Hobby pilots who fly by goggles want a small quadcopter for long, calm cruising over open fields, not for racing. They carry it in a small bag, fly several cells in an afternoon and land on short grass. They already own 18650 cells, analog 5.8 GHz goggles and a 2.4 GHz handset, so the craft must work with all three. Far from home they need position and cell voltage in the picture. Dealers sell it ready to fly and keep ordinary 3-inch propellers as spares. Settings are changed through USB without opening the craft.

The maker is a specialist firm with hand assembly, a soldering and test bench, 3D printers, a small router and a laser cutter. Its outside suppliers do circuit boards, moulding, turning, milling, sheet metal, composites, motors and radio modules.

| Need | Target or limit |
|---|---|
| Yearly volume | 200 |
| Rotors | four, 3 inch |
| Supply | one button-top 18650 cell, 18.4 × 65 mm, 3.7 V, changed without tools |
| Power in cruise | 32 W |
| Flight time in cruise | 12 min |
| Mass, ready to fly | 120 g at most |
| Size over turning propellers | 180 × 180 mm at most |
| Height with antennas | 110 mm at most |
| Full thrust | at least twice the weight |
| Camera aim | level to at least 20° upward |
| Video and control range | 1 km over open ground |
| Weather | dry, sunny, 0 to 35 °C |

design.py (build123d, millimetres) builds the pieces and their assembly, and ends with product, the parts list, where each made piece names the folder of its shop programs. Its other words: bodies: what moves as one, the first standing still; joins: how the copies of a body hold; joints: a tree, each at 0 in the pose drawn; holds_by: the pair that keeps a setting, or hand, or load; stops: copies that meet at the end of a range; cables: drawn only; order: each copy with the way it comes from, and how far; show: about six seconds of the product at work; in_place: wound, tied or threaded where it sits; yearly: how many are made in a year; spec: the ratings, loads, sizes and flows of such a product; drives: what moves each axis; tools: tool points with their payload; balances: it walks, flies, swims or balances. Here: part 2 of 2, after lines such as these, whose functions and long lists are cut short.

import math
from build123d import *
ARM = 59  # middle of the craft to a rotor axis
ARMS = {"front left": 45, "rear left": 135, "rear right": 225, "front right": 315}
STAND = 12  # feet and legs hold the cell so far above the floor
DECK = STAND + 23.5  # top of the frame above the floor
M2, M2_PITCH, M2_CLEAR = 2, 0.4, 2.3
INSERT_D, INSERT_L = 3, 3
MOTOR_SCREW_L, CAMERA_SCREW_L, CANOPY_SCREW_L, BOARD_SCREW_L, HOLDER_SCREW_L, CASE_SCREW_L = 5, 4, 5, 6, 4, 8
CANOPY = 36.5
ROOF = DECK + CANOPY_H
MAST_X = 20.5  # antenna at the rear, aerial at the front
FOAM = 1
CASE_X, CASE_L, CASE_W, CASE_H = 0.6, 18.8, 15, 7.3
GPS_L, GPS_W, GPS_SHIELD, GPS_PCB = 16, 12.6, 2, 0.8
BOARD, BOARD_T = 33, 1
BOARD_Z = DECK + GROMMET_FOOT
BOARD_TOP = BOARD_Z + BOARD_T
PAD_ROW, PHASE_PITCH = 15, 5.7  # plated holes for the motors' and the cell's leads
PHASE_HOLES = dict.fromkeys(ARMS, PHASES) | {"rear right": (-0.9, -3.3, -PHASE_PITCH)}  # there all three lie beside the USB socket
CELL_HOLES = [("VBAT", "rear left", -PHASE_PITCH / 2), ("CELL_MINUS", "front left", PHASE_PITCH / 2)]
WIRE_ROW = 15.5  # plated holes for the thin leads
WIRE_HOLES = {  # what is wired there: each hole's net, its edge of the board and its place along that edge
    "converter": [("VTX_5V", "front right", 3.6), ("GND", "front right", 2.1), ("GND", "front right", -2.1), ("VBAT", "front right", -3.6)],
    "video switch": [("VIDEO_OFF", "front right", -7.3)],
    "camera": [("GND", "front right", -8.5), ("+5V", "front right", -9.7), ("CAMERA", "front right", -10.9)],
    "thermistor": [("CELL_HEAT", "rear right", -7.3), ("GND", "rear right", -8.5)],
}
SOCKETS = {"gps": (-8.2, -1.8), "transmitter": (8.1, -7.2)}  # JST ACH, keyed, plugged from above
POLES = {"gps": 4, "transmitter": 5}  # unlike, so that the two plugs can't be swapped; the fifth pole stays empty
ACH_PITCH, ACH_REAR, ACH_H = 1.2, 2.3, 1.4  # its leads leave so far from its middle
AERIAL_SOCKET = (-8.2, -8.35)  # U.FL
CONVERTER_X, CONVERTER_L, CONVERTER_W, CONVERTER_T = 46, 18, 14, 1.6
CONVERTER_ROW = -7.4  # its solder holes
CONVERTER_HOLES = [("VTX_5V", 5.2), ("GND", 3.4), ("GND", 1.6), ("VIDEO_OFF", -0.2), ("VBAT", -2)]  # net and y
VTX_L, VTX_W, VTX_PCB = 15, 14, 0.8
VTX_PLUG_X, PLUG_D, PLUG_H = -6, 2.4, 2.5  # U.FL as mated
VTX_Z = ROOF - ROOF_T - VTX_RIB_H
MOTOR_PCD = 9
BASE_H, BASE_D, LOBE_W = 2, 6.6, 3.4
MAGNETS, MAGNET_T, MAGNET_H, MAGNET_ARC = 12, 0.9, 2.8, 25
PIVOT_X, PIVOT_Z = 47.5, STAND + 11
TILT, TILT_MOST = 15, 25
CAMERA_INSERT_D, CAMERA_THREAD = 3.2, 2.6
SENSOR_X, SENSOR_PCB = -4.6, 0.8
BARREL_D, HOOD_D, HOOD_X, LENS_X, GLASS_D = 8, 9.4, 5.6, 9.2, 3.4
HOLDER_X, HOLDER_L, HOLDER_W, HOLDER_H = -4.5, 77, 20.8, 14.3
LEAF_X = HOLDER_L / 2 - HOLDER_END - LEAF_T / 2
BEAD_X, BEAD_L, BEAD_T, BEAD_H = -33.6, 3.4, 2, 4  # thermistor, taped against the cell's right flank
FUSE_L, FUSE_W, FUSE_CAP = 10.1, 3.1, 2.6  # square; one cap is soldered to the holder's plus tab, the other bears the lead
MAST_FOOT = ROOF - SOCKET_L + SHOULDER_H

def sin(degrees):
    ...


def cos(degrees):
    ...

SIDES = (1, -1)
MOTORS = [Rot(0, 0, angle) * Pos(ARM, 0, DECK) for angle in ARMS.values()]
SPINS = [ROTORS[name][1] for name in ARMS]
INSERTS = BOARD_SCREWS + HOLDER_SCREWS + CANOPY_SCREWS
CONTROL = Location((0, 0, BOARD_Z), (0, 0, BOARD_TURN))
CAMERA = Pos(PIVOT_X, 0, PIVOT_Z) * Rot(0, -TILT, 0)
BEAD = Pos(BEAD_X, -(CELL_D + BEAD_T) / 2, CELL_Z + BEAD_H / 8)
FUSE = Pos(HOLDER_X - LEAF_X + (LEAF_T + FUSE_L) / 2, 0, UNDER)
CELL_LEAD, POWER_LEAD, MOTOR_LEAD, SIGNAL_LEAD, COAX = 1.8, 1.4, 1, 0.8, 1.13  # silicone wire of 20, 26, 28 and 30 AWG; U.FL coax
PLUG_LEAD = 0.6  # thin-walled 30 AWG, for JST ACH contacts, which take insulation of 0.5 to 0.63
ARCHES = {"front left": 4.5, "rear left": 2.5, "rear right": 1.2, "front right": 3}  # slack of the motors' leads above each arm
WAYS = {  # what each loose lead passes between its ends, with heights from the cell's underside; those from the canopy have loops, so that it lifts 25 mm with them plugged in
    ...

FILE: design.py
    "converter cell": [(35.5, -2.4, 25.9), (32, -3.6, 26), (27.9, -6.6, 28.4), (23, -14, 32.4), (17.8, -17.9, 30.1), (11.9, -16.6, 27.6)],
    "camera ground": [(40.3, -2.6, 14), (38.1, -2.9, 19.5), (35.8, -3.4, 23.4), (32, -5, 24.6), (25, -9, 24.2), (16.6, -10.9, 24), (9.9, -13, 24.4), (6.5, -16.1, 24)],
    "camera 5 V": [(40.4, -3.7, 14), (38.1, -3.9, 19.5), (35.8, -4.5, 23.4), (32, -6.3, 24.8), (25, -10.5, 24.5), (16.3, -12, 24), (10, -14.4, 24.2), (6.1, -17.4, 24.1)],
    "camera video": [(40.3, -4.8, 14), (38.2, -4.8, 19.5), (36.2, -5.3, 23.5), (31.9, -8.3, 25.1), (25.5, -12.2, 25), (15.9, -13.1, 25.1), (8.8, -14.8, 25.1), (5.3, -18.4, 25)],
    "gps 5 V": [(-10.5, -0.3, 38.3), (-12.1, -1.2, 33.8), (-11, 1.5, 29.8), (-6, 7.1, 28.5), (3.5, 8.7, 28.3), (8.8, 2.6, 29.3), (3.6, -2.3, 27.9)],
    "gps transmit": [(-10.5, -1.5, 38.3), (-12.1, -2.5, 33.8), (-10.5, 0, 29.8), (-5.5, 6, 28.8), (3, 8.1, 29.1), (6.7, 2.8, 30.5), (1.3, -2.1, 28.5)],
    "gps receive": [(-10.6, -2.7, 38.3), (-12.1, -3.5, 33.8), (-10.2, -1.2, 29.6), (-4.6, 4.7, 28.5), (3.3, 7.1, 29.7), (5.1, 2.3, 30.5), (0.4, -1.5, 28.5)],
    "gps ground": [(-10.7, -3.9, 38.3), (-12.1, -4.9, 33.8), (-9.6, -2.5, 29.8), (-4.8, 4.9, 29.6), (1.6, 6.7, 30.2), (3.7, 2.6, 30.5), (-1.3, -1.5, 28.2)],
    "transmitter 5 V": [(-10.8, 4.4, 33.4), (-11.9, 9.6, 34.1), (-4.1, 17.1, 34.4), (3, 18, 34.5), (12.3, 11.2, 34.3), (16.9, 6.1, 30.2), (16.1, 3.1, 27.9)],
    "transmitter video": [(-10.4, 5.5, 33.1), (-11.3, 10, 33.4), (-3.5, 16.7, 33.7), (3, 17.4, 33.7), (12.2, 11.5, 33.4), (16, 6.8, 29.9), (15.2, 3.9, 27.8)],
    "transmitter control": [(-9.8, 6.7, 33), (-10.7, 11, 32.6), (-3.1, 16.7, 32.8), (3, 17, 32.9), (11.2, 11.4, 33.1), (14.8, 6.5, 31.3), (13.6, 3.7, 27.7)],
    "transmitter ground": [(-9.4, 7.6, 32.6), (-10.1, 11.5, 31.7), (-3, 17, 32), (3.1, 17.7, 32), (11, 12.8, 31.9), (13.6, 7.5, 30.9), (12.7, 4.5, 27.7)],
    "antenna": [(-20.4, 0.5, 29.3), (-19.9, 2.1, 27.7), (-18.9, 4.1, 27.1), (-16.2, 6.6, 27.7), (-12.2, 6.6, 29.8), (-8.5, 2, 31.6)],
    "aerial": [(20.4, -0.5, 29.4), (20, -1.9, 27.9), (18.9, -4.3, 27.1), (15.7, -7.6, 28.2), (10.1, -10.7, 30), (4, -15, 30.2), (-3, -16, 30.2), (-6.1, -11, 30.2), (-1.1, -4.5, 30.2), (5.4, -4, 29.8), (7.9, -7.9, 29.1), (5.5, -11.9, 28.5)],
}


def on_arm(name, along, across, z):
    return tuple((Rot(0, 0, ARMS[name]) * Pos(along, across, z)).position)


def lead(d, colour, points, first="frame"):
    """A wire through points; the first may lie on another body."""
    spots = [Vector(p) for p in points]
    ways = [(b - a).normalized() for a, b in zip(spots, spots[1:])]
    ways = [1.5 * ways[0] - 0.5 * ways[1], *(a + b for a, b in zip(ways, ways[1:])), 1.5 * ways[-1] - 0.5 * ways[-2]]
    return {"d": d, "finish": colour + (" plastic" if d == COAX else " silicone"), "through": [["frame" if k else first, list(p), list(w.normalized())] for k, (p, w) in enumerate(zip(spots, ways))]}


def motor_lead(name, k):
    """From the coils, along the strut that is nearer to the body, over the board's edge to its hole; k: -1, 0 or 1."""
    side, arch = (-1 if name in ("front left", "rear right") else 1), ARCHES[name]
    end, strut = PHASE_HOLES[name][1 - side * k], side * (4.2 + 1.3 * k)
    return lead(MOTOR_LEAD, "black", [
        on_arm(name, ARM - 3.4 + 0.5 * k, side * (3.3 + 1.1 * k), DECK + 2.2),
        on_arm(name, ARM - 9, side * (4.2 + 1.1 * k), DECK + 1.4),
        on_arm(name, 42, side * (4.4 + 1.2 * k), DECK + 1.2 + 0.5 * arch),
        on_arm(name, 33, strut, DECK + 1.5 + arch - 0.4 * k),
        on_arm(name, 25, (end + strut) / 2, DECK + 2.7),
        on_arm(name, CANOPY / 2, 0.92 * end, BOARD_TOP + 0.6),
        on_arm(name, PAD_ROW, end, BOARD_TOP + MOTOR_LEAD / 2),
    ])


def hole(spot, d, below=False, row=WIRE_ROW):
    """Where a lead enters a plated hole of the control board."""
    _, edge, along = spot
    return on_arm(edge, row, along, BOARD_Z - d / 2 if below else BOARD_TOP + d / 2)


def on_board(x, y, z):
    return (CONTROL * Pos(x, y, BOARD_T + z)).position


def loose(way, d, colour, start, end, first="frame"):
    return lead(d, colour, [start, *[(x, y, STAND + z) for x, y, z in WAYS[way]], end], first)


def converter_lead(way, d, colour, k, end):
    return loose(way, d, colour, (CONVERTER_X + CONVERTER_ROW, CONVERTER_HOLES[k][1], DECK + CONVERTER_T + d / 2), end)


def plugged(what, leads, start):
    """A unit's four leads (way, colour, y of its pad) in the order of their plug's pins; start: that pad's place."""
    x, y = SOCKETS[what]
    return [loose(f"{what} {way}", PLUG_LEAD, colour, start(pad), on_board(x + ACH_REAR, y + (k - (POLES[what] - 1) / 2) * ACH_PITCH, ACH_H / 2)) for k, (way, colour, pad) in enumerate(leads)]


# Rails: VBAT, straight from the 30 A cell, 3.7 V, 7.3 A in hover, 9 A in cruise and 25 A at most; leaves, cell leads and shunt have 6 milliohms in all, to which the fuse adds its own.
# Only the fuse can cut it off, on a short; for all else the processor reads the cell's volts, current and heat.
#   There is no switch: taking the cell out isolates. It is charged outside, USB can't feed it, and the wrong way round it misses the plus leaf.
#   +5V, stepped up on the control board or from USB, 0.32 A: camera, GPS, text overlay and the regulator of +3V, 70 mA: processor, gyro, barometer, receiver.
#   VTX_5V, stepped up on the converter board, 0.4 A: video transmitter, by way of the control board. It is off, and cool, until the processor pulls the pale blue lead low.
# Each motor: its own three half bridges under that edge of the control board, 5 A and 6 A peak, by three motor leads; they sense its idle phase and brake it.
#   The leads are soldered into their holes from above, with the board in place: no plug that fits under the canopy bears 6 A.
# Camera: the overlay's input, by the yellow lead. Transmitter: the overlay's output and serial port 2. GPS: serial port 1. Gyro and barometer: on the board.
#   All that the canopy carries is plugged in. The leads that enter the board from below are soldered into it before it is screwed down.
# Thermistor, on the cell: an analog input, by the two black leads at the tail
# Stop: the pilot's arming switch, through aerial and receiver, turns all bridges off. The two tapes hold the leads at nose and tail.
CABLES = [
    *[motor_lead(name, k) for name in ARMS for k in (-1, 0, 1)],
    loose("cell plus", CELL_LEAD, "red", (FUSE * Pos((FUSE_L - FUSE_CAP) / 2, 0, FUSE_W + CELL_LEAD / 2)).position, hole(CELL_HOLES[0], CELL_LEAD, True, PAD_ROW)),
    loose("cell minus", CELL_LEAD, "black", (HOLDER_X + LEAF_X, 0, DECK + CELL_LEAD / 2), hole(CELL_HOLES[1], CELL_LEAD, True, PAD_ROW)),
    converter_lead("video 5 V", POWER_LEAD, "red", 0, hole(WIRE_HOLES["converter"][0], POWER_LEAD)),
    converter_lead("video ground", POWER_LEAD, "black", 1, hole(WIRE_HOLES["converter"][1], POWER_LEAD)),
    converter_lead("converter ground", POWER_LEAD, "#12b5a8", 2, hole(WIRE_HOLES["converter"][2], POWER_LEAD)),
    converter_lead("video switch", MOTOR_LEAD, "#b9c4ee", 3, hole(WIRE_HOLES["video switch"][0], MOTOR_LEAD, True)),
    converter_lead("converter cell", POWER_LEAD, "red", 4, hole(WIRE_HOLES["converter"][3], POWER_LEAD)),
    *[loose(f"camera {way}", SIGNAL_LEAD, colour, (CAMERA * Pos(SENSOR_X, y, 1)).position, hole(spot, SIGNAL_LEAD, True), "camera")
      for (way, colour, y), spot in zip([("ground", "black", -2.6), ("5 V", "red", -3.8), ("video", "yellow", -5)], WIRE_HOLES["camera"])],
    *[loose(f"thermistor {way}", SIGNAL_LEAD, "black", (BEAD * Pos(side * 0.6, -0.5, BEAD_H / 2)).position, hole(spot, SIGNAL_LEAD))
      for way, side, spot in zip(("signal", "ground"), SIDES, WIRE_HOLES["thermistor"])],
    *plugged("gps", [("5 V", "red", 0), ("transmit", "white", -1.2), ("receive", "yellow", -2.4), ("ground", "black", -3.6)],
             lambda y: (CASE_X - GPS_L / 2, y, ROOF + FOAM + GPS_SHIELD + GPS_PCB / 2)),
    *plugged("transmitter", [("5 V", "red", 2.6), ("video", "yellow", 3.8), ("control", "green", 5), ("ground", "black", 6.2)],
             lambda y: (1 - VTX_L / 2, y, VTX_Z - VTX_PCB - PLUG_LEAD / 2)),
    loose("antenna", COAX, "black", (-MAST_X, 0, MAST_FOOT), (VTX_PLUG_X - PLUG_D / 2, 0, VTX_Z - VTX_PCB - PLUG_H + COAX / 2)),
    loose("aerial", COAX, "grey", (MAST_X, 0, MAST_FOOT), on_board(*AERIAL_SOCKET, PLUG_H - COAX / 2)),
]

# ---------------------------------------------------------------- product

MOTOR = "brushless outrunner motor 1202.5, 11500 KV, shaft 1.5, 3.7 V 5 A"
NANO_CAMERA = "analog FPV camera, 14 mm nano size, two M2 brass inserts, 5 V 0.6 W"
TRAY = "battery holder 1 x 18650, polarised, 77 x 21 x 16, two countersunk holes for M2, gold-plated leaf contacts with a solder tab at each end, 25 A"
PROPELLER = "propeller 3018, two blades, push fit for a 1.5 mm shaft"
GPS = "GPS module with 10 mm ceramic patch, 5 V 0.2 W"
TRANSMITTER = "video transmitter module 5.8 GHz 400 mW, 5 V 1.8 W, U.FL"
LOLLIPOP = "video antenna 5.8 GHz RHCP on coax, U.FL"
AERIAL = "receiver antenna 2.4 GHz, coax monopole, U.FL"
TAPE = "PVC insulating tape, self-adhesive"
TORQUE, PEAK_TORQUE = 0.0038, 0.0046  # 0.83 mN m/A at 5 and 6 A, less 0.4 A of idle current; hover asks 1.9 mN m
SPEED = 42550 * 6  # 11500 rpm/V at 3.7 V, unloaded; the propeller holds it to some 21000 rpm, where it lifts some 58 gf
STILL_PARTS = {"Motor base": 1, "Motor stator": 1, "Motor coils": 1, "Motor bearing outer ring": 2}
TURNING_PARTS = {"Motor bell": 1, "Motor ring": 1, "Motor magnet": MAGNETS, "Motor shaft": 1, "Motor bearing inner ring": 2, "Motor washer": 1, "Motor clip": 1}
PROPS = ["Propeller CW-1", "Propeller CCW-1", "Propeller CW-2", "Propeller CCW-2"]
CAMERA_PARTS = ["Camera case-1", "Camera insert-1", "Camera insert-2", "Camera board-1", "Camera lens-1", "Camera glass-1"]
ABOVE_IT, BELOW_IT = [0, 0, 1], [0, 0, -1]


def copies(name, first, last):
    return [f"{name}-{k}" for k in range(first, last + 1)]


def motor_parts(parts, k):
    return [copy for name, n in parts.items() for copy in copies(name, k * n + 1, k * n + n)]


def bought(name, material, finish, grams, **more):
    return {"bought": name, "material": material, "finish": finish, "grams": grams, **more}


def tapped(*holes):
    return [{"male": False, "d": M2, "pitch": M2_PITCH, "from": list(a), "to": list(b)} for a, b in holes]


def put(names, way, travel=20):
    return {"put": names, "from": way, "travel": travel}


product = {
    "name": "Long-range FPV quadcopter, 3 inch, one 18650 cell",
    "yearly": 200,
    "pieces": {
        "Main frame": {"folder": "main_frame", "material": "ASA", "finish": "black plastic"},
        "Canopy": {"folder": "canopy", "material": "ASA", "finish": "black plastic"},
        "GPS case": {"folder": "gps_case", "material": "ASA", "finish": "black plastic"},
        "Propeller CW": bought(f"{PROPELLER}, clockwise", "PC", "#e0500a translucent plastic", 0.65),
        "Propeller CCW": bought(f"{PROPELLER}, anticlockwise", "PC", "#e0500a translucent plastic", 0.65),
        "Control board": {"folder": "control_board", "material": "FR4", "finish": "black plastic"},
        "Converter board": {"folder": "converter_board", "material": "FR4", "finish": "#1f6f8f plastic"},
        "GPS pad": {"folder": "gps_pad", "material": "foam", "finish": "white foam"},
        "Transmitter pad": {"folder": "transmitter_pad", "material": "silicone", "finish": "grey rubber"},
        "Heat spreader": {"folder": "heat_spreader", "material": "aluminium 5052-H32", "finish": "black anodised"},
        "Frame insert": {"bought": f"INSERT M2x{INSERT_L}"},
        "Motor base": bought(MOTOR, "aluminium 7075", "#b3182b anodised", 0.4, threads=tapped(*[((MOTOR_PCD / 2 * cos(a), MOTOR_PCD / 2 * sin(a), 0), (MOTOR_PCD / 2 * cos(a), MOTOR_PCD / 2 * sin(a), BASE_H)) for a in range(0, 360, 90)])),
        "Motor stator": bought(MOTOR, "silicon steel", "dark grey steel", 1.0),
        "Motor coils": bought(MOTOR, "enamelled copper", "copper", 0.8),
        "Motor bearing outer ring": bought(MOTOR, "bearing steel", "steel", 0.09),
        "Motor bearing inner ring": bought(MOTOR, "bearing steel", "steel", 0.04),
        "Motor bell": bought(MOTOR, "aluminium 7075", "#b3182b anodised", 0.4),
        "Motor ring": bought(MOTOR, "steel", "black paint", 0.6),
        "Motor magnet": bought(MOTOR, "neodymium", "nickel", 0.055),
        "Motor shaft": bought(MOTOR, "hardened steel", "steel", 0.19),
        "Motor washer": bought(MOTOR, "brass", "brass", 0.006),
        "Motor clip": bought(MOTOR, "spring steel", "steel", 0.01),
        "Motor screw": {"bought": f"ISO7045 M2x{MOTOR_SCREW_L} with locking patch", "finish": "blackened steel"},
        "Camera case": bought(NANO_CAMERA, "ABS", "black plastic", 0.5),
        "Camera insert": bought(NANO_CAMERA, "brass", "brass", 0.1, threads=tapped(((0, 0, 0), (0, 0, CAMERA_THREAD)))),
        "Camera board": bought(NANO_CAMERA, "FR4", "black paint", 0.5),
        "Camera lens": bought(NANO_CAMERA, "PC", "#222224 plastic", 0.7),
        "Camera glass": bought(NANO_CAMERA, "glass", "#10121c paint", 0.2),
        "Camera screw": {"bought": f"ISO10642 M2x{CAMERA_SCREW_L} with locking patch"},
        "Cell holder": bought(TRAY, "PA6", "black plastic", 6),
        "Plus contact": bought(TRAY, "phosphor bronze", "gold", 0.4, flexible=True),
        "Minus contact": bought(TRAY, "phosphor bronze", "gold", 0.4, flexible=True),
        "Cell": bought("lithium-ion cell 18650, high drain, button top, 3.6 V 3000 mAh 30 A", "steel", "#1d3526 plastic", 46),
        "Thermistor": bought("NTC thermistor 10k, epoxy bead on two leads", "epoxy", "black plastic", 0.05),
        "Fuse": bought("ceramic chip fuse 30 A, 10.1 x 3.1 x 3.1, solder caps", "ceramic", "#efe8dc paint", 0.3),
        "Holder screw": {"bought": f"ISO10642 M2x{HOLDER_SCREW_L} with locking patch"},
        "Board screw": {"bought": f"ISO7045 M2x{BOARD_SCREW_L} with locking patch"},
        "Grommet": bought("silicone grommet M2 for a 3 mm hole, 1 mm board", "silicone", "#2d6fc0 rubber", 0.04),
        "Canopy screw": {"bought": f"ISO7045 M2x{CANOPY_SCREW_L} with locking patch", "finish": "zinc steel"},
        "Case screw": {"bought": f"ISO7045 M2x{CASE_SCREW_L} with locking patch", "finish": "zinc steel"},
        "Case nut": {"bought": "ISO4032 M2"},
        "GPS board": bought(GPS, "FR4", "steel", 0.9),
        "GPS patch": bought(GPS, "ceramic", "#efe8dc paint", 1.6),
        "Transmitter board": bought(TRANSMITTER, "FR4", "green paint", 0.6),
        "Transmitter shield": bought(TRANSMITTER, "nickel silver", "nickel", 0.6),
        "Antenna stem": bought(LOLLIPOP, "coax", "black plastic", 0.7),
        "Antenna base": bought(LOLLIPOP, "PC", "black plastic", 0.3),
        "Antenna cap": bought(LOLLIPOP, "PC", "black paint", 0.8),
        "Antenna element": bought(LOLLIPOP, "copper", "copper", 0.35),
        "Aerial sleeve": bought(AERIAL, "coax", "dark grey plastic", 0.1),
        "Aerial whip": bought(AERIAL, "coax", "#c9c2bb plastic", 0.05),
        "Nose tape": bought(TAPE, "PVC", "black plastic", 0.3, flexible=True),
        "Tail tape": bought(TAPE, "PVC", "black plastic", 0.2, flexible=True),
    },
    "bodies": {
        "frame": ["Main frame-1"],
        **{f"{name} rotor": [PROPS[k], *motor_parts(TURNING_PARTS, k)] for k, name in enumerate(ARMS)},
        "camera": [*CAMERA_PARTS, *copies("Camera screw", 1, 2)],
    },
    "joins": [
        *[[prop, f"Motor shaft-{k + 1}", "press"] for k, prop in enumerate(PROPS)],
        *[[insert, "Main frame-1", "press"] for insert in copies("Frame insert", 1, len(INSERTS))],  # knurled, and pressed in hot
        ["Cell-1", "Cell holder-1", "snap"],
        ["Fuse-1", "Plus contact-1", "glue"],  # soldered
        *[[grommet, "Control board-1", "snap"] for grommet in copies("Grommet", 1, 4)],
        ["GPS pad-1", "Canopy-1", "glue"], ["GPS board-1", "GPS pad-1", "glue"],
        ["Transmitter pad-1", "Heat spreader-1", "glue"],
        ["Antenna stem-1", "Canopy-1", "glue"], ["Aerial sleeve-1", "Canopy-1", "glue"],
        ["Converter board-1", "Main frame-1", "glue"],
        ["Nose tape-1", "Main frame-1", "glue"], ["Tail tape-1", "Cell holder-1", "glue"], ["Thermistor-1", "Tail tape-1", "glue"],
    ],
    "joints": [
        *[{"name": name, "type": "hinge", "on": "frame", "moves": f"{name} rotor", "at": list(place.position), "axis": [0, 0, spin]} for name, place, spin in zip(ARMS, MOTORS, SPINS)],
        {"name": "camera tilt", "type": "hinge", "on": "frame", "moves": "camera", "at": [PIVOT_X, 0, PIVOT_Z], "axis": [0, -1, 0], "range": [-TILT, TILT_MOST - TILT], "holds_by": ["Camera screw-1", "Main frame-1"]},
    ],
    "stops": [{"joint": "camera tilt", "at": at, "between": ["Camera case-1", "Main frame-1"]} for at in (-TILT, TILT_MOST - TILT)],
    "drives": [{"joint": name, "by": [f"Motor coils-{k + 1}", f"Motor ring-{k + 1}"], "rated": TORQUE, "peak": PEAK_TORQUE, "speed": SPEED, "brake": False} for k, name in enumerate(ARMS)],
    "tools": [{"on": "Camera lens-1", "at": list((CAMERA * Pos(LENS_X, 0, 0)).position), "payload_kg": 0}],  # it carries its camera and nothing else
    "balances": True,
    "cables": CABLES,
    "order": [
        {"put": ["Main frame-1"]},
        put(copies("Frame insert", 1, len(INSERTS)), ABOVE_IT, 10),
        *[put(motor_parts(STILL_PARTS | TURNING_PARTS, k), ABOVE_IT) for k in range(len(ARMS))],
        put(copies("Motor screw", 1, 8), BELOW_IT),
        put(["Cell holder-1", "Plus contact-1", "Minus contact-1"], BELOW_IT, 25),
        put(copies("Holder screw", 1, 2), BELOW_IT, 25),
        put(["Fuse-1"], ABOVE_IT, 10),
        put(CAMERA_PARTS, [1, 0, 0]),
        put(["Camera screw-1"], [0, 1, 0]),
        put(["Camera screw-2"], [0, -1, 0]),
        put(["Converter board-1"], ABOVE_IT),
        {"group": "board", "steps": [{"put": ["Control board-1"]}, put(copies("Grommet", 1, 4), ABOVE_IT, 10)]},
        put(["@board"], ABOVE_IT),
        put(copies("Board screw", 1, 4), ABOVE_IT),
        {"group": "spreader", "steps": [{"put": ["Heat spreader-1"]}, put(["Transmitter pad-1"], ABOVE_IT, 10)]},
        {"group": "top", "steps": [
            {"put": ["Canopy-1"]},
            put(["GPS pad-1"], ABOVE_IT),
            put(["GPS board-1", "GPS patch-1"], ABOVE_IT),
            put(["GPS case-1"], ABOVE_IT),
            put(["Transmitter board-1", "Transmitter shield-1"], BELOW_IT),
            put(["@spreader"], BELOW_IT),
            put(copies("Case screw", 1, 2), ABOVE_IT),
            put(copies("Case nut", 1, 2), BELOW_IT),
            put(["Antenna stem-1", "Antenna base-1", "Antenna cap-1", "Antenna element-1"], ABOVE_IT),
            {"put": ["Aerial sleeve-1", "Aerial whip-1"], "in_place": "threaded"},  # from inside, tip first
        ]},
        put(["@top"], ABOVE_IT, 25),
        put(copies("Canopy screw", 1, 2), ABOVE_IT, 15),
        {"put": ["Nose tape-1", "Tail tape-1"], "in_place": "wound"},
        put(["Thermistor-1"], BELOW_IT, 12),
        put(PROPS, ABOVE_IT, 12),
        put(["Cell-1"], BELOW_IT, 25),
    ],
    "show": [
        {"move": {"camera tilt": -TILT}, "seconds": 0.7},
        {"move": {"camera tilt": TILT_MOST - TILT}, "seconds": 0.8},
        {"move": {name: 720 for name in ARMS}, "seconds": 1.5},
        {"move": {name: 3600 for name in ARMS}, "seconds": 3, "steady": True},
    ],
    "spec": {"grams": 110, "volts": 3.7, "watts": 32, "run_hours": 0.2},  # mass: an estimate; watts: in cruise
}
